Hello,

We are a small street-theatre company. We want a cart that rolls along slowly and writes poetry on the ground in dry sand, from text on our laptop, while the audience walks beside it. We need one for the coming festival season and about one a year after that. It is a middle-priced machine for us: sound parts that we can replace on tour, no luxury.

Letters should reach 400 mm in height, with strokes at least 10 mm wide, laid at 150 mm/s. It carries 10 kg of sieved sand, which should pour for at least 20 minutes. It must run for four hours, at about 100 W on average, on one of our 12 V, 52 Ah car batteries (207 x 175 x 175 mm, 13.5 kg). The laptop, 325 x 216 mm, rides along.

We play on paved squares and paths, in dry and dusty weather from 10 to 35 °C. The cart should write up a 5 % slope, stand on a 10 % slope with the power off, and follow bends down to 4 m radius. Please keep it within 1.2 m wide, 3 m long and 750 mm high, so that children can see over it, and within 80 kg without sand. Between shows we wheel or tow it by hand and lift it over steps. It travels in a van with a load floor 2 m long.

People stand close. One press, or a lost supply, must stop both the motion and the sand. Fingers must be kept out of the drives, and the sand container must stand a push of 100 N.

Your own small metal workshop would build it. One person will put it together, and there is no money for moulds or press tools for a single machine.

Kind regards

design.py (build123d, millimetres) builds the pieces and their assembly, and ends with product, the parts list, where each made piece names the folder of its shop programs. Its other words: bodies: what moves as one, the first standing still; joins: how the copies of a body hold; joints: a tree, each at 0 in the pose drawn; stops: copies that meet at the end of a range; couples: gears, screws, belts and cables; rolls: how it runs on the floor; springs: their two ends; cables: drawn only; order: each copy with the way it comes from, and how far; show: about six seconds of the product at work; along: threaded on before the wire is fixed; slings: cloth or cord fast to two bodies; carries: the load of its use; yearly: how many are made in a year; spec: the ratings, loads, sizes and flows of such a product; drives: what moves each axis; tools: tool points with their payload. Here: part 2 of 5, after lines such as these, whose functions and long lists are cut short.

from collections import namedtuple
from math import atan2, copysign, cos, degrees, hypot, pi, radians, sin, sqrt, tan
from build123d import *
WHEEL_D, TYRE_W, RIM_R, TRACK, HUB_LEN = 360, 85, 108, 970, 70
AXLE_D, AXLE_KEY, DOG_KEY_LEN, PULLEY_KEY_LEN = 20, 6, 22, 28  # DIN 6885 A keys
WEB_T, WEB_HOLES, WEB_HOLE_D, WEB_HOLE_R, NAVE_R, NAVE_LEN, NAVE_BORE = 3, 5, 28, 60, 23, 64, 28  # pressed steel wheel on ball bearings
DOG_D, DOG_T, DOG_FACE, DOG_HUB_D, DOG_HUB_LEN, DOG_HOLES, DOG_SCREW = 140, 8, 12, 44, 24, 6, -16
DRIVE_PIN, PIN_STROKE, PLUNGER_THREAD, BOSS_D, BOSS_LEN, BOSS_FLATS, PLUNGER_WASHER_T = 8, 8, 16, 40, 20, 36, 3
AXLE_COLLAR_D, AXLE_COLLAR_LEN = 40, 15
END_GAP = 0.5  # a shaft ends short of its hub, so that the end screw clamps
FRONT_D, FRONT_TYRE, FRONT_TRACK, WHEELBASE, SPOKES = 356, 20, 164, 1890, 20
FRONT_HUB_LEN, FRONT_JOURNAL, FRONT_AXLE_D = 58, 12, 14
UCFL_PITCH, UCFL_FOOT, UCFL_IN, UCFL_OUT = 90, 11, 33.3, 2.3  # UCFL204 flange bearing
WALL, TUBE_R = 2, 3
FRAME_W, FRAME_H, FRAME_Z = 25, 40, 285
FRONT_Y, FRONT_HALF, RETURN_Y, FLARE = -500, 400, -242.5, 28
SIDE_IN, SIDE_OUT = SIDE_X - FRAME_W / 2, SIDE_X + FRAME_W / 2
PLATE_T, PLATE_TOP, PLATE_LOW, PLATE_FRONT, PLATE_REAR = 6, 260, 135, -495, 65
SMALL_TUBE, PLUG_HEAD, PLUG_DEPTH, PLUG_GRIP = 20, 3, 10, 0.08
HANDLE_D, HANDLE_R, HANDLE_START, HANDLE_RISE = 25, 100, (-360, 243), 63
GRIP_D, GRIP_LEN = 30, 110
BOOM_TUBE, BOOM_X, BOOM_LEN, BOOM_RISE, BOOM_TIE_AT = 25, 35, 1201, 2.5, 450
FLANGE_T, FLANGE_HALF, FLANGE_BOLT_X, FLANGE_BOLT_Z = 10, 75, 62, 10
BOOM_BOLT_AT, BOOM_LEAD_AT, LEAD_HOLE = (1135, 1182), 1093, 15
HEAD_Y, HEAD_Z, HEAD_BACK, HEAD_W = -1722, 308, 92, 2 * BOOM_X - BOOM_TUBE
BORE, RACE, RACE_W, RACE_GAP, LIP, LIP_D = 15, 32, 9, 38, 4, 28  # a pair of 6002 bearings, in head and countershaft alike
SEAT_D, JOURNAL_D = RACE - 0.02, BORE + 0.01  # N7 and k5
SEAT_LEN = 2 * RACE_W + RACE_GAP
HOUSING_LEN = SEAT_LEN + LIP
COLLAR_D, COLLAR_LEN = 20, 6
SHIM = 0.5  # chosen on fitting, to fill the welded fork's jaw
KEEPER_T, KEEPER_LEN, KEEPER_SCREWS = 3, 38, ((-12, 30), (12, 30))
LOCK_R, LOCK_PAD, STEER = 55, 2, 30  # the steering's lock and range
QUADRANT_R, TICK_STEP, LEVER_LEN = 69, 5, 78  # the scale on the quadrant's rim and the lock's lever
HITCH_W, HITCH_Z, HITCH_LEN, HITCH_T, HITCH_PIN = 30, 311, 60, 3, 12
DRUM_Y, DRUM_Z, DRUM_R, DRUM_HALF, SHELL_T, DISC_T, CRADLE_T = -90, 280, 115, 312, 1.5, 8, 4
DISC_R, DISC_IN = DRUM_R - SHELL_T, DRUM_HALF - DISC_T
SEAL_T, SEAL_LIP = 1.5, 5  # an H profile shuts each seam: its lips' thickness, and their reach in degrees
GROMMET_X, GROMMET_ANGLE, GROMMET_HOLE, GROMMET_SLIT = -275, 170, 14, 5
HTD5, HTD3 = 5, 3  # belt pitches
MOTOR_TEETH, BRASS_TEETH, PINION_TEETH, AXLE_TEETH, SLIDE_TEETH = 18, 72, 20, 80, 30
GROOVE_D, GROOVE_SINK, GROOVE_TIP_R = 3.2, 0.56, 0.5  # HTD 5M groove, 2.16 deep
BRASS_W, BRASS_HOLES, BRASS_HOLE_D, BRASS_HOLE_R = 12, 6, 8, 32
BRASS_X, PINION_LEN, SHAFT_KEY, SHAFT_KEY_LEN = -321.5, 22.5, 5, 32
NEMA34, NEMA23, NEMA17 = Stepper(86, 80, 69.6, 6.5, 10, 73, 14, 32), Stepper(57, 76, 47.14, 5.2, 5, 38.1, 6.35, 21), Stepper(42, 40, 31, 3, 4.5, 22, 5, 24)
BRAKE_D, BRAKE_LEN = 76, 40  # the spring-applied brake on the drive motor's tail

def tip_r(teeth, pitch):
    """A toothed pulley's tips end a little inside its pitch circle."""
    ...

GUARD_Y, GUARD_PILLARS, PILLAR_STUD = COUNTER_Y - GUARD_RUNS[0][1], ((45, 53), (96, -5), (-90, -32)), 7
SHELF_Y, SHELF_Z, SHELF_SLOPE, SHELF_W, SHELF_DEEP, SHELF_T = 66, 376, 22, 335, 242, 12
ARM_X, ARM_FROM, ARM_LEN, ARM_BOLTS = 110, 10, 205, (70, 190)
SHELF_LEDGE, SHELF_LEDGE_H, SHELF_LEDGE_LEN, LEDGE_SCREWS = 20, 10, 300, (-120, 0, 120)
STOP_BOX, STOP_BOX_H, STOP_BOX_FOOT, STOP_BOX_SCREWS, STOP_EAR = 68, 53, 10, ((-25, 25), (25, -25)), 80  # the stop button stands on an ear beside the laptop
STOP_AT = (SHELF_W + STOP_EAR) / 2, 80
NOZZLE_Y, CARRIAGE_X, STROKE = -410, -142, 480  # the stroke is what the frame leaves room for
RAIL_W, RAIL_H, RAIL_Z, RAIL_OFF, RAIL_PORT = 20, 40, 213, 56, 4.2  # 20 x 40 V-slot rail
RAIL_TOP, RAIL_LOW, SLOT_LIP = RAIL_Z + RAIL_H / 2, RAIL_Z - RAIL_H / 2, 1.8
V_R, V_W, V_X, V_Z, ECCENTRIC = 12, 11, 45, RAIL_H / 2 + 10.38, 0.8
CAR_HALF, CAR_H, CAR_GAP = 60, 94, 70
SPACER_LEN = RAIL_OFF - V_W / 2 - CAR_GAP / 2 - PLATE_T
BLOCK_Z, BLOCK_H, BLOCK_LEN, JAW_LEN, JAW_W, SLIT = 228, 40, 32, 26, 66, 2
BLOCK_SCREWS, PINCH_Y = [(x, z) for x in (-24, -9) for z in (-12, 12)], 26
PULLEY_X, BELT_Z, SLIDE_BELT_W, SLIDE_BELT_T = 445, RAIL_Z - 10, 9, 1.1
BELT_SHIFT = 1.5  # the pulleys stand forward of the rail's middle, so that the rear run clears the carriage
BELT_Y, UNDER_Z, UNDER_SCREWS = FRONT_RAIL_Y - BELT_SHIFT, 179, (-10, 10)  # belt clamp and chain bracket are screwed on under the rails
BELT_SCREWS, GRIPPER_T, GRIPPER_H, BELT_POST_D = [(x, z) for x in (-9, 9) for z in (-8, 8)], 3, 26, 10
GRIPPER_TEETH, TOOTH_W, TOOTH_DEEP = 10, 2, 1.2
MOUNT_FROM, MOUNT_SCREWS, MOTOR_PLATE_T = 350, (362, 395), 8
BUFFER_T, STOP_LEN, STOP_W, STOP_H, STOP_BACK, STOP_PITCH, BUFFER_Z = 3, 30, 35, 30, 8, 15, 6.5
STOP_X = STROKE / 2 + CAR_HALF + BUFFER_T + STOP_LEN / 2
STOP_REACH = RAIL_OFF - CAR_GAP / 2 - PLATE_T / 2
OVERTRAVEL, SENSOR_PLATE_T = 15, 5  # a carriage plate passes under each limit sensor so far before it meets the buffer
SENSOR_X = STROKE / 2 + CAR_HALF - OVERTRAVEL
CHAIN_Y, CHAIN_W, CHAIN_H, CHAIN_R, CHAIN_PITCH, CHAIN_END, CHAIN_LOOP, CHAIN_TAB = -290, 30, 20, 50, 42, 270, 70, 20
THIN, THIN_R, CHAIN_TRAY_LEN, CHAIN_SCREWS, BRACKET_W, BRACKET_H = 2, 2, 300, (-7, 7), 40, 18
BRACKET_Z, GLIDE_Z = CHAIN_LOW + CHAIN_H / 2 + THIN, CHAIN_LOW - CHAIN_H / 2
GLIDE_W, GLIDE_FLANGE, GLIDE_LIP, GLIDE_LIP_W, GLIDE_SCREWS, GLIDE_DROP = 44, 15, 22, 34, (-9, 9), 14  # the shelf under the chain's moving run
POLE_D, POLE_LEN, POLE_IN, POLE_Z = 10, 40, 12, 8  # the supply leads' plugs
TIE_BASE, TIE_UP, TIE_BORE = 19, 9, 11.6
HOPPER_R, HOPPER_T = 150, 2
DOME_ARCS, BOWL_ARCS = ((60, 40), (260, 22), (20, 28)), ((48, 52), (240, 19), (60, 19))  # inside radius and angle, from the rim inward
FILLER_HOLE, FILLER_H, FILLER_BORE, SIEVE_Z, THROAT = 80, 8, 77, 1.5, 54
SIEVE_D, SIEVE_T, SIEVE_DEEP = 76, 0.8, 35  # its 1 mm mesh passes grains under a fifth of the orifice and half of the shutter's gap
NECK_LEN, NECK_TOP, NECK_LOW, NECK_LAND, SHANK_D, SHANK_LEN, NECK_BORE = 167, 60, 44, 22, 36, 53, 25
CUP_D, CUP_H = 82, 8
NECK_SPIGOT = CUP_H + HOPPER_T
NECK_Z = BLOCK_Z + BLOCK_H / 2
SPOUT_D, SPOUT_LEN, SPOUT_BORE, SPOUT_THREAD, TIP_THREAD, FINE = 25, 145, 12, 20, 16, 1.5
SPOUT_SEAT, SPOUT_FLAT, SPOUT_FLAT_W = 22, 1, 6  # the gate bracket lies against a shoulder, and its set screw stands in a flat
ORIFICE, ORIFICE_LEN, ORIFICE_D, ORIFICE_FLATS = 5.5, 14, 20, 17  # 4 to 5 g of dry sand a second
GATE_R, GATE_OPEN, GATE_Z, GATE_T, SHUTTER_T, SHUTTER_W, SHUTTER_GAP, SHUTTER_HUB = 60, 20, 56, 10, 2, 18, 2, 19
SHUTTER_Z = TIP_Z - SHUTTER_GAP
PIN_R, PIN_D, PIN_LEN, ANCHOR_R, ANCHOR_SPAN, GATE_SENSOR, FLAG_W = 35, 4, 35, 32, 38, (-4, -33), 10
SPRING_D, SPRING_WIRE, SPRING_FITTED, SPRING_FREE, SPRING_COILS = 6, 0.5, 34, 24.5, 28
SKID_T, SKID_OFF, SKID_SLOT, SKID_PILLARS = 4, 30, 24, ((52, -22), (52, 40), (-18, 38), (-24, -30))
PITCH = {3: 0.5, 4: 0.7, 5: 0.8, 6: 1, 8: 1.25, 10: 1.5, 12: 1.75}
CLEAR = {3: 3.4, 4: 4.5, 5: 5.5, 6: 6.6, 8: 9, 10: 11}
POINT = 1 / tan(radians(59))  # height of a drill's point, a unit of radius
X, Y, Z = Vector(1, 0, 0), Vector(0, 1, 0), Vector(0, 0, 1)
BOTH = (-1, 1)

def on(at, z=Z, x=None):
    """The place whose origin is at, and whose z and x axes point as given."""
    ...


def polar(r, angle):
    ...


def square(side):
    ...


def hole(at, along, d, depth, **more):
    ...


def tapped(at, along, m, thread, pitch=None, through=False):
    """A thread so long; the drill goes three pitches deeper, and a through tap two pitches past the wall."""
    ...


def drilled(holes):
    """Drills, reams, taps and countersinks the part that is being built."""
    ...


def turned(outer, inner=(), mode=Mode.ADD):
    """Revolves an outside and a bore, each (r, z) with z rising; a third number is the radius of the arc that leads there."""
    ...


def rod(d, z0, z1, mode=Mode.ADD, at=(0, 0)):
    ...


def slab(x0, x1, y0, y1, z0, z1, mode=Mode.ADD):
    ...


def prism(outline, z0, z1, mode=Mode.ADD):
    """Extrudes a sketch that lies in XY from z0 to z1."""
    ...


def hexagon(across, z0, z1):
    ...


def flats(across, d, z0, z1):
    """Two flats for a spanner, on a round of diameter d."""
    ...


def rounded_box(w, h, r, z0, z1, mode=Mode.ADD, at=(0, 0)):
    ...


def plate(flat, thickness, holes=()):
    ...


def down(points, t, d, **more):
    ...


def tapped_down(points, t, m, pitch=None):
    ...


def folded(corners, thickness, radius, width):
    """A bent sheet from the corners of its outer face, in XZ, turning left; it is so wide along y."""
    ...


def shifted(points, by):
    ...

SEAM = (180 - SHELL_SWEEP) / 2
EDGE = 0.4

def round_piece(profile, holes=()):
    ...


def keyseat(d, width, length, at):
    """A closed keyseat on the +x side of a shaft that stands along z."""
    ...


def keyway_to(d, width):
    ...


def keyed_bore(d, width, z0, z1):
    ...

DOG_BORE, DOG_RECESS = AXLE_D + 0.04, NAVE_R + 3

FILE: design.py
DOG_PLATE = ([(DOG_HUB_D / 2 - 1, -DOG_HUB_LEN), (DOG_HUB_D / 2, 1 - DOG_HUB_LEN), (DOG_HUB_D / 2, -10), (DOG_RECESS + 10, DOG_FACE - DOG_T), (DOG_D / 2 - 1, DOG_FACE - DOG_T),
              (DOG_D / 2, DOG_FACE - DOG_T + 1), (DOG_D / 2, DOG_FACE - 1), (DOG_D / 2 - 1, DOG_FACE)],
             [(DOG_BORE / 2 + 0.5, -DOG_HUB_LEN), (DOG_BORE / 2, 0.5 - DOG_HUB_LEN), (DOG_BORE / 2, 0), (DOG_RECESS, 0), (DOG_RECESS, DOG_FACE)])
DOG_PLATE_HOLES = ([hole((*polar(WEB_HOLE_R, k * 360 / DOG_HOLES), DOG_FACE), -Z, DRIVE_PIN - 0.2, DOG_T + 6, ream=DRIVE_PIN + 0.1, countersink=DRIVE_PIN + 1.5) for k in range(DOG_HOLES)]
                   + [hole((DOG_HUB_D / 2, 0, DOG_SCREW), -X, 5, 17, tap=6, tap_depth=13)])


def make_dog_plate():
    """Keyed to the axle inside the far wheel, whose bearing it locates; the drive pin drops into any of its holes"""
    with BuildPart() as p:
        turned(*DOG_PLATE)
        slab(0, keyway_to(AXLE_D, AXLE_KEY), -AXLE_KEY / 2, AXLE_KEY / 2, -DOG_HUB_LEN, 0, Mode.SUBTRACT)
        drilled(DOG_PLATE_HOLES)
    return p.part


BOSS_SPIGOT, BOSS_FLAT_LEN = WEB_T - 0.5, 10
PIN_BOSS = ([(BOSS_D / 2 - 1, -BOSS_LEN), (BOSS_D / 2, 1 - BOSS_LEN), (BOSS_D / 2, 0), (WEB_HOLE_D / 2 - 0.1, 0), (WEB_HOLE_D / 2 - 0.1, BOSS_SPIGOT - 0.5), (WEB_HOLE_D / 2 - 0.6, BOSS_SPIGOT)], [])
PIN_BOSS_HOLES = [tapped((0, 0, BOSS_SPIGOT), -Z, PLUNGER_THREAD, BOSS_LEN + BOSS_SPIGOT, FINE, through=True)]


def make_pin_boss():
    """The plunger's nut: its spigot sits in one of the wheel's holes"""
    with BuildPart() as p:
        turned(*PIN_BOSS)
        drilled(PIN_BOSS_HOLES)
        flats(BOSS_FLATS, BOSS_D, -BOSS_LEN, BOSS_FLAT_LEN - BOSS_LEN)
    return p.part


def toothed(teeth, pitch, tips=0):
    """The outline of a toothed pulley: round grooves, sunk a little under the tips, whose radii the bought pulleys are drawn without"""
    r = tip_r(teeth, pitch)
    with BuildSketch() as s:
        Circle(r)
        with PolarLocations(r - GROOVE_SINK * pitch / HTD5, teeth, 180 / teeth if tips else 0):
            Circle(GROOVE_D / 2 * pitch / HTD5, mode=Mode.SUBTRACT)
        if tips:
            fillet(s.vertices().filter_by(lambda v: abs(hypot(v.X, v.Y) - r) < 0.01 and abs(v.Y) > 0.01), tips)
    return s.sketch


def brass_pulley_outline():
    return toothed(BRASS_TEETH, HTD5, GROOVE_TIP_R)


def make_brass_pulley():
    with BuildPart() as p:
        prism(brass_pulley_outline(), 0, BRASS_W)
        keyed_bore(BORE, SHAFT_KEY, 0, BRASS_W)
        with Locations((0, 0, BRASS_W)), PolarLocations(BRASS_HOLE_R, BRASS_HOLES):
            Hole(BRASS_HOLE_D / 2)
    return p.part


FRONT_SHOULDER, FRONT_AXLE_HALF = (FRONT_TRACK - FRONT_HUB_LEN) / 2, (FRONT_TRACK + FRONT_HUB_LEN) / 2 - END_GAP
AXLE_END = [(FRONT_AXLE_D / 2, FRONT_SHOULDER), (FRONT_JOURNAL / 2 - 0.02, FRONT_SHOULDER), (FRONT_JOURNAL / 2 - 0.02, FRONT_AXLE_HALF - 0.5), (FRONT_JOURNAL / 2 - 0.5, FRONT_AXLE_HALF)]
FRONT_AXLE = ([(r, -z) for r, z in AXLE_END[::-1]] + AXLE_END, [])
FRONT_AXLE_HOLES = [tapped((0, 0, s * FRONT_AXLE_HALF), Z * -s, 6, 11) for s in BOTH]


def make_front_axle():
    return round_piece(FRONT_AXLE, FRONT_AXLE_HOLES)


Thread = namedtuple("Thread", "d pitch start end")
RELIEF = 3.15


def threaded_end(thread):
    """The outline of a male thread that rises from a shoulder, with its relief and chamfer."""
    r, root, z = thread.d / 2, thread.d / 2 - 0.8 * thread.pitch, thread.start - RELIEF
    return [(root, z), (root, thread.start), (r, thread.start), (r, thread.end - 0.7 * thread.pitch), (r - 0.7 * thread.pitch, thread.end)]


def headed_pin(head_d, head_h, d, shank, thread):
    """Its origin lies under the head, and the shank rises from it."""
    return [(head_d / 2 - 1, -head_h), (head_d / 2, 1 - head_h), (head_d / 2, 0), (d / 2, 0), (d / 2, shank - 0.5), (d / 2 - 0.5, shank), *threaded_end(thread)], []


KING_GRIP, KING_HEAD, KING_HEAD_H, KING_FLATS = 2 * PLATE_T + 2 * COLLAR_LEN + SEAT_LEN + SHIM, 24, 6, 19
KING_THREAD = Thread(12, PITCH[12], KING_GRIP - END_GAP + RELIEF, KING_GRIP + 20)
KINGPIN = headed_pin(KING_HEAD, KING_HEAD_H, BORE - 0.03, KING_GRIP - END_GAP, KING_THREAD)
HITCH_GRIP = HITCH_LEN + 2 * HITCH_T
HITCH_THREAD = Thread(10, PITCH[10], HITCH_GRIP - 4 + RELIEF, HITCH_GRIP + 10)
HITCH_PIN_PROFILE = headed_pin(20, 4, HITCH_PIN, HITCH_GRIP - 4, HITCH_THREAD)


def make_kingpin():
    with BuildPart() as p:
        turned(*KINGPIN)
        flats(KING_FLATS, KING_HEAD, -KING_HEAD_H, 0)
    return p.part


def make_hitch_pin():
    return round_piece(HITCH_PIN_PROFILE)


BOOM = on((0, FRONT_Y - FLANGE_T, FRAME_Z), X, (0, *polar(1, 180 - BOOM_RISE)))  # x along the tubes, y down
BOOM_BOLTS = [(BOOM * Pos(s, 0, 0)).position for s in BOOM_BOLT_AT]
HEAD_HOLES = ([hole((HEAD_W / 2, at.Y - HEAD_Y, at.Z - HEAD_Z), -X, CLEAR[8], HEAD_W + 5) for at in BOOM_BOLTS]
              + [tapped((0, LOCK_R, HOUSING_LEN), -Z, 8, 18), hole((0, QUADRANT_R + 3, HOUSING_LEN), -Z, 2.5, 2)] + [tapped((*at, 0), Z, 5, 9) for at in KEEPER_SCREWS])


def head_block_outline():
    with BuildSketch() as s:
        with Locations((0, HEAD_BACK / 2)):
            Rectangle(HEAD_W, HEAD_BACK)
        fillet(s.vertices().group_by(Axis.Y)[-1], 3)
        Circle(HEAD_W / 2)
    return s.sketch


def make_head_block():
    """Bolted between the boom tubes; two 6002 bearings go in from below, and the steering's lock screws into its top, where a dimple is the scale's index."""
    with BuildPart() as p:
        prism(head_block_outline(), 0, HOUSING_LEN)
        rod(SEAT_D, 0, SEAT_LEN, Mode.SUBTRACT)
        rod(LIP_D, 0, HOUSING_LEN, Mode.SUBTRACT)
        turned([(RACE / 2 + 0.5, 0), (RACE / 2 - 0.5, 1)], mode=Mode.SUBTRACT)
        drilled(HEAD_HOLES)
    return p.part


def bearing_keeper_flat():
    """Holds the head's bearings in when the fork hangs on them"""
    half = HEAD_W / 2 - 1
    with BuildSketch() as s:
        with Locations((0, KEEPER_LEN / 2)):
            Rectangle(2 * half, KEEPER_LEN)
        fillet(s.vertices().group_by(Axis.Y)[-1], 5)
        Circle(half)
        Circle(LIP_D / 2, mode=Mode.SUBTRACT)
        with Locations(*KEEPER_SCREWS):
            Circle(CLEAR[5] / 2, mode=Mode.SUBTRACT)
    return s.sketch


def make_bearing_keeper():
    return plate(bearing_keeper_flat(), KEEPER_T)


# ======== Cross slide
def rail_section():
    """20 x 40 V-slot rail: the outline with its six slots, and the web's hollow."""
    slot = [(-4.6, 0), (-3.1, 1.5), (-3.1, SLOT_LIP), (-5.5, SLOT_LIP), (-5.5, 3.5), (-2.9, 6.1), (2.9, 6.1), (5.5, 3.5), (5.5, SLOT_LIP), (3.1, SLOT_LIP), (3.1, 1.5), (4.6, 0)]
    w, h, c = RAIL_W / 2, RAIL_H / 2, 0.8
    half = [(-w + c, -h), *[(u, d - h) for u, d in slot], (w - c, -h), (w, c - h), *[(w - d, u + s * w) for s in BOTH for u, d in slot], (w, h - c)]
    hollow = [(8, -2.7), (8, 2.7), (5.8, 2.7), (2.4, 6.1), (-2.4, 6.1), (-5.8, 2.7)]
    return half + [(-y, -z) for y, z in half], hollow + [(-y, -z) for y, z in hollow]


RAIL_HOLES = [tapped((a * SIDE_OUT, 0, b * RAIL_W / 2), X * -a, 5, 12) for a in BOTH for b in BOTH]


def make_rail():
    outline, hollow = rail_section()
    with BuildPart() as p:
        with BuildSketch(Plane.YZ):
            Polygon(*outline, align=None)
            Polygon(*hollow, align=None, mode=Mode.SUBTRACT)
            with GridLocations(0, RAIL_W, 1, 2):
                Circle(RAIL_PORT / 2, mode=Mode.SUBTRACT)
        extrude(amount=SIDE_OUT, both=True)
        drilled(RAIL_HOLES)
    return p.part


def carriage_plate_flat():
    with BuildSketch() as s:
        RectangleRounded(2 * CAR_HALF, CAR_H, 3)
    return s.sketch


CARRIAGE_HOLES = (down([(s * V_X, V_Z) for s in BOTH], PLATE_T, 5.1) + down([(s * (V_X - ECCENTRIC), -V_Z) for s in BOTH], PLATE_T, 7.2)
                  + down(shifted(BLOCK_SCREWS, (0, BLOCK_Z - RAIL_Z)), PLATE_T, CLEAR[5]) + tapped_down([(x, UNDER_Z - RAIL_Z) for x in UNDER_SCREWS], PLATE_T, 4))


def make_carriage_plate():
    return plate(carriage_plate_flat(), PLATE_T, CARRIAGE_HOLES)


GRIPPER_W = GRIPPER_TEETH * HTD3 + 2


def belt_cover_flat():
    """Presses the belt's ends into the clamp; its screws are reached from the front"""
    with BuildSketch() as s:
        RectangleRounded(GRIPPER_W, GRIPPER_H, 3)
    return s.sketch


BELT_COVER_HOLES = down(BELT_SCREWS, GRIPPER_T, CLEAR[3])


def make_belt_cover():
    return plate(belt_cover_flat(), GRIPPER_T, BELT_COVER_HOLES)


def belt_clamp_flat():
    """Its origin is on the belt's middle; its y runs down to the two posts."""
    high, low = -GRIPPER_H / 2, BELT_Z - UNDER_Z + 7
    with BuildSketch() as s:
        with Locations((0, (high + low) / 2)):
            RectangleRounded(GRIPPER_W, low - high, 3)
    return s.sketch


BELT_CLAMP_HOLES = tapped_down(BELT_SCREWS, GRIPPER_T, 3) + down([(x, BELT_Z - UNDER_Z) for x in UNDER_SCREWS], GRIPPER_T, CLEAR[4])
GRIPPER_GROOVES = [(k - (GRIPPER_TEETH - 1) / 2) * HTD3 for k in range(GRIPPER_TEETH)]


def make_belt_clamp():
    """Stands in front of the rail, where its grooves take five teeth of each end of the belt"""
    with BuildPart() as groove:
        with BuildSketch():
            SlotCenterToCenter(SLIDE_BELT_W, TOOTH_W, rotation=90)
        extrude(amount=TOOTH_DEEP)
        fillet(groove.edges().group_by(Axis.Z)[-1], 0.48 * TOOTH_W)
    with BuildPart() as p:
        prism(belt_clamp_flat(), 0, GRIPPER_T)
        with Locations([(x, 0) for x in GRIPPER_GROOVES]):
            add(groove.part, mode=Mode.SUBTRACT)
        drilled(BELT_CLAMP_HOLES)
    return p.part


def clamp_block_outline():
    """The jaw tapers, so that it stands clear of the carriage plates."""
    half = [(-BLOCK_LEN, CAR_GAP / 2), (-SLIT / 2, CAR_GAP / 2), (JAW_LEN, JAW_W / 2)]
    with BuildSketch() as s:
        Polygon(*[(x, -y) for x, y in half], *half[::-1], align=None)
    return s.sketch


CLAMP_BLOCK_HOLES = ([hole((JAW_LEN, PINCH_Y, 0), -X, CLEAR[6], JAW_LEN + 1), tapped((-SLIT / 2, PINCH_Y, 0), -X, 6, 16)]
                     + [tapped((x, s * CAR_GAP / 2, z), Y * -s, 5, 11) for s in BOTH for x, z in BLOCK_SCREWS])


def make_clamp_block():
    """Joins the carriage plates, and its slit jaw grips the hopper's neck"""
    with BuildPart() as p:
        prism(clamp_block_outline(), -BLOCK_H / 2, BLOCK_H / 2)
        rod(SHANK_D, -BLOCK_H / 2, BLOCK_H / 2, Mode.SUBTRACT)
        slab(-SLIT / 2, SLIT / 2, 0, CAR_GAP, -BLOCK_H / 2, BLOCK_H / 2, Mode.SUBTRACT)
        drilled(CLAMP_BLOCK_HOLES)
    return p.part


def motor_plate_flat():
    """NEMA 23 face: 47.14 square, 38.1 pilot; the pulley's hub stands in the pilot hole, on the 21 mm shaft."""
    tail, half = MOUNT_FROM - PULLEY_X, 31
    with BuildSketch() as s:
        Polygon((tail, -14), (-half - 14, -14), (-half, -half), (half, -half), (half, half), (-half, half), (-half - 14, 14), (tail, 14), align=None)
        fillet(s.vertices(), 4)
        Circle(NEMA23.pilot / 2 + 0.15, mode=Mode.SUBTRACT)
    return s.sketch


MOTOR_PLATE_HOLES = down([(x - PULLEY_X, BELT_SHIFT) for x in MOUNT_SCREWS], MOTOR_PLATE_T, CLEAR[5]) + tapped_down(square(NEMA23.square), MOTOR_PLATE_T, 5)
IDLER_PLATE_HOLES = down([(x - PULLEY_X, -BELT_SHIFT) for x in MOUNT_SCREWS], PLATE_T, CLEAR[5]) + down([(0, 0)], PLATE_T, 5.1)


def make_motor_plate():
    return plate(motor_plate_flat(), MOTOR_PLATE_T, MOTOR_PLATE_HOLES)


def idler_plate_flat():
    """Slides along the rail on its T-nuts to tension the belt."""
    with BuildSketch() as s:
        SlotCenterPoint(((MOUNT_FROM - PULLEY_X + 12) / 2, 0), (0, 0), 28)
    return s.sketch


def make_idler_plate():
    return plate(idler_plate_flat(), PLATE_T, IDLER_PLATE_HOLES)


STOP_MID = STOP_W / 2 - STOP_BACK  # from the rail's middle to the block's
STOP_BLOCK_HOLES = [hole((s * STOP_PITCH / 2, STOP_MID, STOP_H / 2), -Z, CLEAR[5], STOP_H + 4) for s in BOTH]


def make_stop_block():
    """Carries a rubber buffer and the sensor plate"""
    with BuildPart() as p:
        Box(STOP_LEN, STOP_W, STOP_H)
        drilled(STOP_BLOCK_HOLES)
    return p.part


def sensor_plate_flat():
    """Reaches from a stop block over the carriage's path; the near one lies face down"""
    tip = SENSOR_X - STOP_X - 10
    with BuildSketch() as s:
        with Locations(((tip + STOP_LEN / 2) / 2, 0)):
            RectangleRounded(STOP_LEN / 2 - tip, STOP_W, 3)
    return s.sketch


SENSOR_PLATE_HOLES = down([(s * STOP_PITCH / 2, STOP_MID) for s in BOTH], SENSOR_PLATE_T, CLEAR[5]) + tapped_down([(SENSOR_X - STOP_X, STOP_MID - STOP_REACH)], SENSOR_PLATE_T, 8, 1)


def make_sensor_plate():
    return plate(sensor_plate_flat(), SENSOR_PLATE_T, SENSOR_PLATE_HOLES)


def chain_tray_flat():
    front, rear = CHAIN_Y - RETURN_Y - CHAIN_W / 2 - 3, FRAME_W / 4
    with BuildSketch() as s:
        with Locations((CHAIN_TRAY_LEN / 2, (front + rear) / 2)):
            RectangleRounded(CHAIN_TRAY_LEN, rear - front, 4)
        with Locations([(CHAIN_END + CHAIN_TAB / 2, CHAIN_Y - RETURN_Y + y) for y in CHAIN_SCREWS]):
            Circle(CLEAR[4] / 2, mode=Mode.SUBTRACT)
    return s.sketch


def make_chain_tray():
    return plate(chain_tray_flat(), THIN)


CHAIN_REACH = CHAIN_Y - NOZZLE_Y - CAR_GAP / 2 - PLATE_T
BRACKET_LEN = CHAIN_REACH + CHAIN_W / 2
BRACKET_LIP_HOLES = [hole((0, y, BRACKET_Z - UNDER_Z), X, CLEAR[4], THIN + 3) for y in UNDER_SCREWS]
CHAIN_BRACKET_HOLES = down([(CHAIN_REACH + x, CHAIN_TAB / 2) for x in CHAIN_SCREWS], THIN, CLEAR[4])


def make_chain_bracket():
    """Reaches under the rear rail from the carriage to the top of the drag chain's moving end; its lip hangs down"""
    with BuildPart() as p:
        folded([(0, BRACKET_H), (0, 0), (BRACKET_LEN, 0)], THIN, THIN_R, BRACKET_W)
        drilled(BRACKET_LIP_HOLES + CHAIN_BRACKET_HOLES)
    return p.part


GLIDE_END = SIDE_OUT - 10  # the flanges stop short of the lips' bends
GLIDE_HOLES = [hole((s * SIDE_OUT, y, GLIDE_DROP), X * -s, CLEAR[4], THIN + 3) for s in BOTH for y in GLIDE_SCREWS]


def make_chain_shelf():
    """The drag chain's moving run glides on it from side plate to side plate; it is made upside down"""
    with BuildPart() as channel:
        folded([(-GLIDE_W / 2, GLIDE_FLANGE), (-GLIDE_W / 2, 0), (GLIDE_W / 2, 0), (GLIDE_W / 2, GLIDE_FLANGE)], THIN, THIN_R, 2 * GLIDE_END)
    with BuildPart() as p:
        folded([(-SIDE_OUT, GLIDE_LIP), (-SIDE_OUT, 0), (SIDE_OUT, 0), (SIDE_OUT, GLIDE_LIP)], THIN, THIN_R, GLIDE_LIP_W)
        add(channel.part, rotation=(0, 0, 90))
        drilled(GLIDE_HOLES)
    return p.part


# ======== Hopper and gate
def meridian(arcs, wall=0.0, steps=1):
    """Points (r, z) of a spun shell from its flat bottom, whose inside is z = 0, up to its rim; wall moves them outward."""
    r, z, slope, points = HOPPER_R - HOPPER_T + wall, 0, 0, []
    for radius, angle in arcs:
        for _ in range(steps):
            points.append((r, z, radius + wall))
            a, b = radians(slope), radians(slope := slope + angle / steps)
            r, z = r - (radius + wall) * (cos(a) - cos(b)), z - (radius + wall) * (sin(b) - sin(a))
    return [(r, -wall)] + [(x, y - z - wall, radius) for x, y, radius in points[::-1]]


def spun_shell(arcs, hole_d):
    inside, outside = meridian(arcs), meridian(arcs, HOPPER_T)
    with BuildPart() as p:
        turned(outside)
        turned(inside, mode=Mode.SUBTRACT)
        rod(hole_d, -HOPPER_T, 0, Mode.SUBTRACT)
    return p.part


def make_hopper_bowl():
    return spun_shell(BOWL_ARCS, THROAT)


def make_hopper_dome():
    return spun_shell(DOME_ARCS, FILLER_HOLE)


BOWL_Z = NECK_Z + NECK_LEN + NECK_SPIGOT
DOME_Z = BOWL_Z + meridian(BOWL_ARCS)[-1][1] + meridian(DOME_ARCS)[-1][1]
FILLER_Z = DOME_Z + HOPPER_T
FILLER = ([(FILLER_HOLE / 2 - 0.6, -3), (FILLER_HOLE / 2 - 0.1, -2.5), (FILLER_HOLE / 2 - 0.1, 0), (43, 0), (43, FILLER_H - 0.5), (42.5, FILLER_H)],
          [(36, -3), (36, SIEVE_Z), (FILLER_BORE / 2, SIEVE_Z), (FILLER_BORE / 2, FILLER_H - 0.5), (FILLER_BORE / 2 + 0.5, FILLER_H)])
LID = ([(FILLER_BORE / 2 - 0.8, -5), (FILLER_BORE / 2 - 0.2, -4.4), (FILLER_BORE / 2 - 0.2, 0), (48, 0), (48, 2), (9, 11, 130), (9, 16), (6, 19, 3)], [])
NECK_THREAD = Thread(SPOUT_THREAD, FINE, -SHANK_LEN, 19 - SHANK_LEN)
NECK_FLOOR = -20
NECK = ([(SHANK_D / 2 - 0.7, -SHANK_LEN), (SHANK_D / 2 - 0.02, 0.7 - SHANK_LEN), (SHANK_D / 2 - 0.02, 0), (NECK_LOW / 2, 0), (NECK_TOP / 2, NECK_LEN - NECK_LAND), (NECK_TOP / 2, NECK_LEN),
         (THROAT / 2 - 0.1, NECK_LEN), (THROAT / 2 - 0.1, NECK_LEN + NECK_SPIGOT)],
        [((SPOUT_THREAD - FINE) / 2, -SHANK_LEN), ((SPOUT_THREAD - FINE) / 2, NECK_FLOOR - (NECK_BORE - SPOUT_THREAD + FINE) / 2 * POINT), (NECK_BORE / 2, NECK_FLOOR),
         (NECK_BORE / 2, NECK_LEN - 32), (THROAT / 2 - 1.5, NECK_LEN + NECK_SPIGOT)])
NECK_CUP = ([(CUP_D / 2, 0), (CUP_D / 2, 3), (NECK_TOP / 2 + 1, CUP_H)], [(THROAT / 2, 0), (THROAT / 2, CUP_H)])
NECK_HOLES = [tapped((0, 0, -SHANK_LEN), Z, SPOUT_THREAD, NECK_THREAD.end - NECK_THREAD.start, FINE)]
SPOUT_TOP = Thread(SPOUT_THREAD, FINE, RELIEF, 16)
SPOUT_SHOULDER = GATE_Z + GATE_T - (NECK_Z - SHANK_LEN)
SPOUT = ([(SPOUT_SEAT / 2 - 0.6, -SPOUT_LEN), (SPOUT_SEAT / 2 - 0.02, 0.6 - SPOUT_LEN), (SPOUT_SEAT / 2 - 0.02, SPOUT_SHOULDER), (SPOUT_D / 2, SPOUT_SHOULDER), (SPOUT_D / 2, 0), *threaded_end(SPOUT_TOP)],
         [(SPOUT_BORE / 2, -SPOUT_LEN), (SPOUT_BORE / 2, SPOUT_TOP.end - 4), (SPOUT_BORE / 2 + 2, SPOUT_TOP.end)])
SPOUT_HOLES = [tapped((0, 0, -SPOUT_LEN), Z, TIP_THREAD, 13, FINE)]
ORIFICE_TOP = Thread(TIP_THREAD, FINE, RELIEF, 10)
ORIFICE_PROFILE = ([(5, -ORIFICE_LEN), (ORIFICE_D / 2, -8), (ORIFICE_D / 2, 0), *threaded_end(ORIFICE_TOP)], [(ORIFICE / 2, -ORIFICE_LEN), (ORIFICE / 2, ORIFICE_TOP.end)])
ORIFICE_HOLES = [hole((0, 0, ORIFICE_TOP.end), -Z, 10, ORIFICE_TOP.end + ORIFICE_LEN - 3)]


def make_filler():
    return round_piece(FILLER)


def make_hopper_lid():
    return round_piece(LID)


def make_neck():
    return round_piece(NECK, NECK_HOLES)


def make_neck_cup():
    """Blends the neck into the bowl, and leads a push on the hopper past the bowl's flat floor."""
    return round_piece(NECK_CUP)


def make_spout():
    flat = SPOUT_SHOULDER - GATE_T / 2
    with BuildPart() as p:
        turned(*SPOUT)
        drilled(SPOUT_HOLES)
        slab(SPOUT_SEAT / 2 - SPOUT_FLAT, SPOUT_D, -SPOUT_D, SPOUT_D, flat - SPOUT_FLAT_W / 2, flat + SPOUT_FLAT_W / 2, Mode.SUBTRACT)
    return p.part


def make_orifice():
    with BuildPart() as p:
        turned(*ORIFICE_PROFILE)
        drilled(ORIFICE_HOLES)
        flats(ORIFICE_FLATS, ORIFICE_D, -ORIFICE_LEN, 0)
    return p.part


PIN_OFF = (SHUTTER_W + PIN_D) / 2
GATE_PINS = [(PIN_R, -PIN_OFF), polar(hypot(PIN_R, PIN_OFF), GATE_OPEN + degrees(atan2(PIN_OFF, PIN_R)))]  # shut, open
GATE_END = GATE_R + SPOUT_SEAT / 2 + 7
GATE_BRACKET_HOLES = (down([(GATE_R, 0)], GATE_T, SPOUT_SEAT - 0.5, ream=SPOUT_SEAT) + down(square(NEMA17.square), GATE_T, CLEAR[3]) + down(GATE_PINS, GATE_T, PIN_D - 0.2, ream=PIN_D - 0.03)
                      + tapped_down([GATE_SENSOR], GATE_T, 8, 1) + tapped_down([(-ANCHOR_R, ANCHOR_SPAN)], GATE_T, 3) + tapped_down(SKID_PILLARS, GATE_T, 4)
                      + [tapped((GATE_END, 0, GATE_T / 2), -X, 5, 7, through=True)])


def gate_bracket_flat():
    """Sits on the spout and carries the gate; its origin is the NEMA 17 face (31 square, 22 pilot)."""
    with BuildSketch() as s:
        Polygon((GATE_END, -18), (GATE_END, 18), (58, 48), (-40, 48), (-32, -38), (-12, -43), (8, -43), (58, -30), align=None)
        fillet(s.vertices(), 5)
        Circle(NEMA17.pilot / 2 + 0.15, mode=Mode.SUBTRACT)
    return s.sketch


def make_gate_bracket():
    return plate(gate_bracket_flat(), GATE_T, GATE_BRACKET_HOLES)


def skid_flat():
    """Shields the gate from stones, and bears the cart when the boom is off; the orifice is unscrewed through its slot"""
    with BuildSketch() as s:
        Polygon((GATE_END, -24), (GATE_END, 30), (60, 49), (-44, 49), (-44, -28), (-28, -44), (10, -44), (62, -32), align=None)
        fillet(s.vertices(), 8)
        SlotCenterPoint((GATE_END, 0), (GATE_R, 0), SKID_SLOT, mode=Mode.SUBTRACT)
    return s.sketch


SKID_HOLES = [hole((*at, 0), Z, CLEAR[4], SKID_T + 4, countersink=9) for at in SKID_PILLARS]


def make_skid():
    return plate(skid_flat(), SKID_T, SKID_HOLES)


HUB_SPIGOT, HUB_D, HUB_SCREW_Z, HUB_VENT = 9, 16, 14, 4
HUB_FLOOR = GATE_Z + GATE_T - NEMA17.shaft_len - SHUTTER_Z  # the motor's shaft bottoms here, and so sets the shutter's gap


def shutter_flat():
    """The blade under the orifice, a tail for the spring and a flag for the sensor"""
    with BuildSketch() as s:
        SlotCenterPoint(((GATE_R + 2 - ANCHOR_R) / 2, 0), (GATE_R + 2, 0), SHUTTER_W)
        SlotCenterPoint((0, GATE_SENSOR[1] / 2), (0, 0), FLAG_W)
        Circle(HUB_D / 2 + 3)
        Circle(HUB_SPIGOT / 2 + 0.1, mode=Mode.SUBTRACT)
        with Locations((-ANCHOR_R, 0)):
            Circle(1.6, mode=Mode.SUBTRACT)
    return s.sketch


def make_shutter():
    return plate(shutter_flat(), SHUTTER_T)


HUB_PROFILE = ([(HUB_SPIGOT / 2, -SHUTTER_T), (HUB_SPIGOT / 2, 0), (HUB_D / 2, 0), (HUB_D / 2, SHUTTER_HUB - EDGE), (HUB_D / 2 - EDGE, SHUTTER_HUB)],
               [(HUB_VENT / 2, -SHUTTER_T), (HUB_VENT / 2, HUB_FLOOR), (NEMA17.shaft / 2, HUB_FLOOR), (NEMA17.shaft / 2, SHUTTER_HUB - EDGE), (NEMA17.shaft / 2 + EDGE, SHUTTER_HUB)])
HUB_HOLES = [hole((0, HUB_D / 2, HUB_SCREW_Z), -Y, 2.5, 9, tap=3, tap_depth=7)]


def make_shutter_hub():
    return round_piece(HUB_PROFILE, HUB_HOLES)


def make_gate_spring():
    """Pulls the shutter shut when the power fails. It is drawn between its anchors; its hooks reach on round their grooves"""
    with BuildPart() as p:
        rod(SPRING_D, 0, SPRING_FITTED)
        rod(SPRING_D - 2 * SPRING_WIRE, 0, SPRING_FITTED, Mode.SUBTRACT)
    return p.part


# ======== Shelf. Its origin is the middle of the top's front edge.
LEDGE_Y = SHELF_DEEP - SHELF_LEDGE / 2
SHELF_BOLTS = [(s * ARM_X, y) for s in BOTH for y in ARM_BOLTS]
SHELF_HOLES = ([hole((*at, 0), -Z, CLEAR[5], SHELF_T + 4, countersink=11.2) for at in SHELF_BOLTS]
               + [hole((x, LEDGE_Y, -SHELF_T), Z, CLEAR[3], SHELF_T + 3, countersink=6) for x in LEDGE_SCREWS]
               + [hole((*at, 0), -Z, CLEAR[4], SHELF_T + 4) for at in shifted(STOP_BOX_SCREWS, STOP_AT)])
LEDGE_HOLES = [hole((x, 0, -SHELF_LEDGE_H / 2), Z, 2.1, SHELF_LEDGE_H - 1) for x in LEDGE_SCREWS]


def shelf_outline():
    with BuildSketch() as s:
        with Locations((0, SHELF_DEEP / 2)):
            Rectangle(SHELF_W, SHELF_DEEP)
        with Locations(STOP_AT):
            Rectangle(STOP_EAR, STOP_EAR)
        fillet(s.vertices(), 8)
    return s.sketch


def make_shelf():
    with BuildPart() as p:
        prism(shelf_outline(), -SHELF_T, 0)
        drilled(SHELF_HOLES)
    return p.part


def make_shelf_ledge():
    with BuildPart() as p:
        Box(SHELF_LEDGE_LEN, SHELF_LEDGE, SHELF_LEDGE_H)
        drilled(LEDGE_HOLES)
    return p.part


# ======== Bought parts. The sizes that mate are their catalogues'; cases, terminals and bearings are drawn plain
def screw(m, length, head, socket):
    with BuildPart() as p:
        turned([(m / 2 - 0.5, -length), (m / 2, 0.5 - length), (m / 2, 0), *head])
        with BuildSketch(Plane.XY.offset(head[-1][1])):
            RegularPolygon(socket / 2, 6, major_radius=False)
        extrude(amount=-head[-1][1] / 2, mode=Mode.SUBTRACT)
    return p.part


def cap_screw(m, length):
    r, key = {3: (2.75, 2.5), 4: (3.5, 3), 5: (4.25, 4), 6: (5, 5), 8: (6.5, 6)}[m]
    return screw(m, length, [(r, 0), (r, 0.9 * m), (0.9 * r, m)], key)


def button_screw(m, length):
    r, key = {3: (2.85, 2), 4: (3.8, 2.5), 5: (4.75, 3), 6: (5.25, 4)}[m]
    return screw(m, length, [(r, 0), (r, 0.1 * m), (0.45 * r, 0.55 * m, 1.2 * r)], key)


def sunk_screw(m, length, head):
    with BuildPart() as p:
        turned([(m / 2, -length), (m / 2, (m - head) / 2), (head / 2, 0)])
    return p.part


ACROSS_FLATS = {3: 5.5, 4: 7, 5: 8, 6: 10, 8: 13, 10: 16, 12: 18}


def hex_bolt(m, length):
    with BuildPart() as p:
        hexagon(ACROSS_FLATS[m], 0, {5: 3.5, 6: 4, 8: 5.3, 10: 6.4}[m])
        rod(m, -length, 0)
    return p.part


def set_screw(m, length):
    with BuildPart() as p:
        rod(m, -length, 0)
    return p.part


def nut(m, high, collar=0):
    with BuildPart() as p:
        hexagon(ACROSS_FLATS[m], 0, high)
        if collar:
            rod(0.9 * ACROSS_FLATS[m], high, high + collar)
        rod(m, 0, high + collar, Mode.SUBTRACT)
    return p.part


def lock_nut(m):
    return nut(m, {4: 3.2, 5: 4.7, 6: 5.2, 8: 6.8, 10: 8.4, 12: 10.8}[m], max(1.5, 0.3 * m))


def ring(outside, bore, length):
    with BuildPart() as p:
        rod(outside, 0, length)
        if bore:
            rod(bore, 0, length, Mode.SUBTRACT)
    return p.part


WASHERS = {4: (9, 4.3, 0.8), 5: (10, 5.3, 1), 6: (12, 6.4, 1.6), 8: (16, 8.4, 1.6), 12: (24, 13, 2.5)}


def washer(m):
    return ring(*WASHERS[m])


def make_buffer():
    with BuildPart() as p:
        turned([(4.2, -BUFFER_T), (5, 0)])
    return p.part


def parallel_key(width, length):
    """Its origin is the middle of its underside; it lies along z and stands toward +x."""
    with BuildPart() as p:
        with BuildSketch(Plane((0, 0, 0), x_dir=Z, z_dir=X)):
            SlotOverall(length, width)
        extrude(amount=width)
    return p.part


def tube_plug(w, h):
    with BuildPart() as p:
        rounded_box(w, h, TUBE_R, 0, PLUG_HEAD)
        fillet(p.edges().group_by(Axis.Z)[-1], 1.5)
        rounded_box(w - 2 * WALL + PLUG_GRIP, h - 2 * WALL + PLUG_GRIP, TUBE_R - WALL + PLUG_GRIP / 2, -PLUG_DEPTH, 0)
        rounded_box(w - 4 * WALL, h - 4 * WALL, 1, -PLUG_DEPTH, 0, Mode.SUBTRACT)
    return p.part


def make_round_plug():
    r, shank = HANDLE_D / 2, (HANDLE_D + PLUG_GRIP) / 2 - WALL
    with BuildPart() as p:
        turned([(shank, -PLUG_DEPTH), (shank, 0), (r, 0), (r, PLUG_HEAD - 1.5), (r - 1.5, PLUG_HEAD, 1.5)])
        rod(HANDLE_D - 4 * WALL, -PLUG_DEPTH, 0, Mode.SUBTRACT)
    return p.part


def make_lead_bush():
    """Lines a supply lead's way through the front member into the boom flange; the lead's plug passes it"""
    r, length, bore = (LEAD_HOLE + PLUG_GRIP) / 2, FRAME_W + FLANGE_T, POLE_D + 2.5
    return round_piece(([(r, -length), (r, 0), (r + 2, 0), (r + 2, 1.5)], [(bore / 2, -length), (bore / 2, 1.5)]))

def make_cable_tie():
    """On its stick-on base; the cable runs along x. All are drawn round the thickest cable"""
    with BuildPart() as p:
        rounded_box(TIE_BASE, TIE_BASE, 2, 0, 3)
        with Locations(on((0, 0, TIE_UP), X)):
            Cylinder(TIE_BORE / 2 + 1.1, 3.6)
            Cylinder(TIE_BORE / 2, 3.6, mode=Mode.SUBTRACT)
    return p.part


PILLAR_THREAD = 10


def pillar(m, length, stud=PILLAR_STUD):
    """A hexagon pillar, with a stud below and a thread in its top."""
    with BuildPart() as p:
        hexagon(ACROSS_FLATS[m], 0, length)
        rod(m, -stud, 0)
        rod(m, length - PILLAR_THREAD, length, Mode.SUBTRACT)
    return p.part


def make_seam_seal():
    """Both shells' edges lie in its grooves"""
    with BuildPart() as p:
        for r0, r1, half in ((DISC_R - SEAL_T, DISC_R, SEAL_LIP), (DISC_R, DRUM_R, SEAM), (DRUM_R, DRUM_R + SEAL_T, SEAL_LIP)):
            with BuildSketch(Plane.XY.rotated((-half, 0, 0))):
                with Locations((0, (r0 + r1) / 2)):
                    Rectangle(2 * DISC_IN, r1 - r0)
            revolve(axis=Axis.X, revolution_arc=2 * half)
    return p.part


def make_sieve():
    """A basket that hangs in the filler and keeps its grit below the lid; it is lifted by the knob on its stem. The mesh is drawn as a plain wall"""
    r, wall = SIEVE_D / 2 - 3, 0.5
    with BuildPart() as p:
        turned([(r - 8, -SIEVE_DEEP), (r, 0), (SIEVE_D / 2, 0), (SIEVE_D / 2, SIEVE_T)])
        turned([(r - 8 - wall, wall - SIEVE_DEEP), (r - wall, SIEVE_T)], mode=Mode.SUBTRACT)
        turned([(2, wall - SIEVE_DEEP), (2, -7), (7, -4), (7, -1), (6, 0)])
    return p.part


def make_grip():
    with BuildPart() as p:
        turned([(GRIP_D / 2 - 1, -GRIP_LEN), (GRIP_D / 2, 4 - GRIP_LEN), (GRIP_D / 2, -8), (GRIP_D / 2 + 1, -6), (GRIP_D / 2 + 1, 0), (GRIP_D / 2 - 4, 5, 5)])
        rod(HANDLE_D - 0.8, -GRIP_LEN, 0, Mode.SUBTRACT)
    return p.part


def grommet(wall):
    r = GROMMET_HOLE / 2
    with BuildPart() as p:
        turned([(r + 1.5, -wall - 1.5), (r + 1.5, -wall), (r, -wall), (r, 0), (r + 2.5, 0), (r + 2.5, 1), (r + 1, 2)], [(r - 2, -wall - 1.5), (r - 2, 2)])
    return p.part


def gland(m):
    across, high, bore = {12: (15, 22, 6.6), 16: (19, 25, 8.8), 20: (24, 27, 12)}[m]
    with BuildPart() as p:
        hexagon(across, 0, 3.5)
        turned([(m / 2, -8), (m / 2, 5.5), (across / 2 + 0.8, 5.5), (across / 2 + 0.8, high - 5), (m / 2, high)])
        rod(bore, -8, high, Mode.SUBTRACT)
    return p.part


def make_rear_tyre():
    with BuildPart() as p:
        with BuildSketch(Plane.XZ):
            with Locations((WHEEL_D / 2 - TYRE_W / 2, 0)):
                RectangleRounded(TYRE_W, TYRE_W, 36)
            with Locations([(WHEEL_D / 2 - sink, s * z) for s in BOTH for z, sink in ((5, 0), (15, 1), (25, 5))]):
                Rectangle(6, 3, mode=Mode.SUBTRACT)
        revolve(axis=Axis.Z)
        rod(2 * RIM_R, -TYRE_W, TYRE_W, Mode.SUBTRACT)
    return p.part


def make_rear_wheel():
    half, web = HUB_LEN / 2, WEB_T / 2
    with BuildPart() as p:
        turned([(RIM_R, -half), (RIM_R, half)], [(RIM_R - 2, -half), (RIM_R - 14, -10), (RIM_R - 20, -web), (NAVE_R, -web), (NAVE_R, web), (RIM_R - 20, web), (RIM_R - 14, 10), (RIM_R - 2, half)])
        rod(2 * NAVE_R, -NAVE_LEN / 2, NAVE_LEN / 2)
        rod(NAVE_BORE + 0.1, -half, half, Mode.SUBTRACT)
        with PolarLocations(WEB_HOLE_R, WEB_HOLES):
            Cylinder(WEB_HOLE_D / 2, HUB_LEN, mode=Mode.SUBTRACT)
    return p.part


def make_axle_collar():
    """A slit collar with its pinch screw."""
    with BuildPart() as p:
        rod(AXLE_COLLAR_D, 0, AXLE_COLLAR_LEN)
        rod(AXLE_D, 0, AXLE_COLLAR_LEN, Mode.SUBTRACT)
        slab(0, AXLE_COLLAR_D, -0.8, 0.8, 0, AXLE_COLLAR_LEN, Mode.SUBTRACT)
        with Locations(on((15, 6, AXLE_COLLAR_LEN / 2), Y)):
            Cylinder(3, 20)
            with Locations((0, 0, 7)):
                Cylinder(5, 6)
    return p.part


PLUNGER_REACH, PLUNGER_TOP, PLUNGER_STEM, PIN_GUIDE = PLUNGER_WASHER_T + WEB_T + BOSS_LEN, 12, 6, 10


def make_plunger():
    """The body of an index plunger, M16 x 1.5; its origin lies under the hexagon."""
    with BuildPart() as p:
        hexagon(19, 0, 8)
        rod(PLUNGER_THREAD, -PLUNGER_REACH, PLUNGER_TOP)
        rod(DRIVE_PIN + 0.05, -PLUNGER_REACH, PIN_GUIDE + PIN_STROKE - PLUNGER_REACH, Mode.SUBTRACT)
        rod(PLUNGER_STEM + 0.1, -PLUNGER_REACH, PLUNGER_TOP, Mode.SUBTRACT)
    return p.part


def make_drive_pin():
    """The plunger's pin and knob; pulled and given a quarter turn, it stays out. Its spring and notch are left out"""
    r, tip, guide = DRIVE_PIN / 2, -PLUNGER_REACH - PIN_STROKE, PIN_GUIDE - PLUNGER_REACH
    with BuildPart() as p:
        turned([(r - 0.8, tip), (r, tip + 0.8), (r, guide), (PLUNGER_STEM / 2, guide), (PLUNGER_STEM / 2, PLUNGER_TOP), (9, PLUNGER_TOP), (9, PLUNGER_TOP + 12), (15.5, PLUNGER_TOP + 16),
                (15.5, PLUNGER_TOP + 19), (12.5, PLUNGER_TOP + 22, 3)])
    return p.part


LEVER_STUD = 25


def make_lock_lever():
    """A flat adjustable clamp lever with an M8 stud; its origin is the face that bears."""
    with BuildPart() as p:
        turned([(3.5, -LEVER_STUD), (4, 0.5 - LEVER_STUD), (4, 0), (6.75, 0), (6.75, 6), (9, 6), (9, 21), (6, 24, 3)])
        with BuildSketch(Plane.YZ) as handle:
            Polygon((0, 9), (LEVER_LEN, 15), (LEVER_LEN, 22), (0, 22), align=None)
            fillet(handle.vertices().group_by(Axis.X)[-1], 3)
        extrude(amount=6, both=True)
    return p.part


def make_front_tyre():
    with BuildPart() as p:
        Torus((FRONT_D - FRONT_TYRE) / 2, FRONT_TYRE / 2)
    return p.part


def make_front_wheel():
    bed, flange, lacing = (FRONT_D - FRONT_TYRE) / 2, 20, 50
    with BuildPart() as p:
        turned([(bed - 5, -10), (bed - 5, 10)], [(bed - 11, -10), (bed - 15, -4), (bed - 15, 4), (bed - 11, 10)])
        Torus(bed, FRONT_TYRE / 2, mode=Mode.SUBTRACT)
        turned([(13, -26), (13, -22), (20, -22), (20, -18), (12, -17), (12, 17), (20, 18), (20, 22), (13, 22), (13, 26)], [(9.05, -26), (9.05, 26)])
        spokes = [(Vector(*polar(17, k * 360 / SPOKES + lacing * BOTH[k // 2 % 2]), flange * BOTH[k % 2]), Vector(*polar(bed - 13, k * 360 / SPOKES), 0)) for k in range(SPOKES)]
        with Locations([on((a + b) / 2, b - a) for a, b in spokes]):
            Cylinder(1.1, (spokes[0][1] - spokes[0][0]).length)
    return p.part


def spool(bore, waist, end, length, inside):
    """The standing part of a wheel's bearing: a sleeve with a collar at each end."""
    a, b = length / 2, inside / 2 + 0.1
    return round_piece(([(end / 2, -a), (end / 2, -b), (waist / 2, -b), (waist / 2, b), (end / 2, b), (end / 2, a)], [(bore / 2, -a), (bore / 2, a)]))


def make_v_wheel():
    return round_piece(([(V_R - 2.15, -5.1), (V_R, -2.95), (V_R, 2.95), (V_R - 2.15, 5.1)], [(5.55, -5.1), (5.55, -4), (4.05, -4), (4.05, 4), (5.55, 4), (5.55, 5.1)]))


def make_eccentric():
    with BuildPart() as p:
        hexagon(10, 0, SPACER_LEN)
        rod(7.12, -2.5, 0)
        rod(5.05, -2.5, SPACER_LEN, Mode.SUBTRACT, (ECCENTRIC, 0))
    return p.part


T_NUT_BOSS = 1.4


def make_t_nut():
    with BuildPart() as p:
        with BuildSketch(Plane.YZ):
            Polygon((-5, 0), (-5, -2), (-4, -3), (4, -3), (5, -2), (5, 0), align=None)
        extrude(amount=6, both=True)
        slab(-6, 6, -2.95, 2.95, 0, T_NUT_BOSS)
        rod(5, -3, T_NUT_BOSS, Mode.SUBTRACT)
    return p.part


def make_flange_bearing():
    """UCFL204 housing; its foot is z = 0."""
    with BuildPart() as p:
        with BuildSketch():
            Circle(30)
            with GridLocations(UCFL_PITCH, 0, 2, 1):
                Circle(11.5)
            make_hull()
            with GridLocations(UCFL_PITCH, 0, 2, 1):
                Circle(6, mode=Mode.SUBTRACT)
        extrude(amount=UCFL_FOOT)
        turned([(29, UCFL_FOOT), (27, 25.5)])
        turned([(20, 0), (20, 7.9), (23.55, 7.9), (23.55, 22.1), (20, 22.1), (20, 25.5)], mode=Mode.SUBTRACT)
    return p.part


INSERT_SCREW, INSERT_WAYS = UCFL_IN - 4, [Vector(*polar(1, 90 + s * 60)) for s in BOTH]


def make_bearing_insert():
    with BuildPart() as p:
        turned([(15, UCFL_OUT), (15, 8), (23.5, 8), (23.5, 22), (15, 22), (15, UCFL_IN)], [(AXLE_D / 2 + 0.01, UCFL_OUT), (AXLE_D / 2 + 0.01, UCFL_IN)])
        drilled([hole(way * 15 + Z * INSERT_SCREW, -way, 6, 12) for way in INSERT_WAYS])
    return p.part


def stepper(m):
    """The case: its face is z = 0, with the pilot. The NEMA 17 is tapped; the others have plain holes in a flange, and their corners cut away behind it."""
    with BuildPart() as p:
        for z0, z1, corner in ((-10, 0, 0.06), (10 - m.length, -10, 0.14), (-m.length, 10 - m.length, 0.08)):
            with BuildSketch(Plane.XY.offset(z0)) as stack:
                Rectangle(m.frame, m.frame)
                chamfer(stack.vertices(), corner * m.frame)
            extrude(amount=z1 - z0)
        rod(m.pilot, 0, 1.6)
        if m is NEMA34:
            rod(BRAKE_D, -m.length - BRAKE_LEN, -m.length)
        rod(m.shaft + 0.1, 8 - m.length, 2, Mode.SUBTRACT)
        rod(m.frame * 0.6 + 0.4, 11.9 - m.length, -11.9, Mode.SUBTRACT)
        for at in square(m.square):
            rod(m.hole, -m.flange, 0, Mode.SUBTRACT, at)
            if m is not NEMA17:
                room = m.hole + 1.3
                rounded_box(30, 30, room, -m.length, -m.flange, Mode.SUBTRACT, tuple(v + copysign(15 - room, v) for v in at))
    return p.part


MOTOR_KEY_AT, MOTOR_KEY_LEN, SHAFT_FLAT = 20, 18, 0.5


def rotor(m):
    """The NEMA 34 shaft has a keyseat, the smaller ones a flat."""
    with BuildPart() as p:
        rod(m.shaft - 0.02, 9 - m.length, m.shaft_len)
        rod(m.frame * 0.6, 12 - m.length, -12)
        if m is NEMA34:
            keyseat(m.shaft, SHAFT_KEY, MOTOR_KEY_LEN, MOTOR_KEY_AT)
        else:
            slab(m.shaft / 2 - SHAFT_FLAT, m.shaft, -m.shaft, m.shaft, 6, m.shaft_len, Mode.SUBTRACT)
    return p.part


def flanged_pulley(teeth, pitch, width):
    """Teeth and flanges about z = 0."""
    prism(toothed(teeth, pitch), -width / 2, width / 2)
    for s in BOTH:
        rod(2 * tip_r(teeth, pitch) + 4.5, s * width / 2, s * (width / 2 + 1))


NARROW, WIDE, PULLEY_SCREW = 11, 17, 10  # between the flanges for 9 and 15 mm belts; the set screw's place


def make_motor_pulley():
    with BuildPart() as p:
        flanged_pulley(MOTOR_TEETH, HTD5, NARROW)
        rod(28, -13.5, -NARROW / 2)
        keyed_bore(NEMA34.shaft, SHAFT_KEY, -14, 7)
        drilled([hole((14, 0, -PULLEY_SCREW), -X, 4, 9)])
    return p.part


def make_pinion():
    with BuildPart() as p:
        flanged_pulley(PINION_TEETH, HTD5, WIDE)
        rod(28, WIDE / 2 + 1 - PINION_LEN, -WIDE / 2)
        keyed_bore(BORE, SHAFT_KEY, -14, 10)
    return p.part


AXLE_PULLEY_SCREW = 15


def make_axle_pulley():
    with BuildPart() as p:
        prism(toothed(AXLE_TEETH, HTD5), -9.5, 9.5)
        for z in (-9.5, 3):
            turned([(54, z), (54, z + 6.5)], [(20.5, z), (20.5, z + 6.5)], Mode.SUBTRACT)
        rod(41, 0, 22)
        keyed_bore(AXLE_D + 0.03, AXLE_KEY, -10, 22)
        drilled([hole((20.5, 0, AXLE_PULLEY_SCREW), -X, 6, 14)])
    return p.part


def make_slide_pulley():
    with BuildPart() as p:
        flanged_pulley(SLIDE_TEETH, HTD3, NARROW)
        rod(19, -13.5, -NARROW / 2)
        rod(NEMA23.shaft, -14, 7, Mode.SUBTRACT)
        drilled([hole((9.5, 0, -PULLEY_SCREW), -X, 4, 9)])
    return p.part


def make_idler():
    with BuildPart() as p:
        flanged_pulley(SLIDE_TEETH, HTD3, NARROW)
        rod(8.1, -7, 7, Mode.SUBTRACT)
    return p.part


def belt(r0, r1, span, thickness, width):
    """A closed belt round a pulley at the origin and one at x = span; its teeth are left out"""
    lean = degrees(atan2(r1 - r0, sqrt(span**2 - (r1 - r0) ** 2)))
    with BuildPart() as p:
        with BuildSketch():
            for grow, mode in ((thickness, Mode.ADD), (0, Mode.SUBTRACT)):
                with BuildLine():
                    a = CenterArc((0, 0), r0 + grow, 90 + lean, 180 - 2 * lean)
                    b = CenterArc((span, 0), r1 + grow, -90 - lean, 180 + 2 * lean)
                    Line(a @ 1, b @ 0)
                    Line(b @ 1, a @ 0)
                make_face(mode=mode)
        extrude(amount=width / 2, both=True)
    return p.part
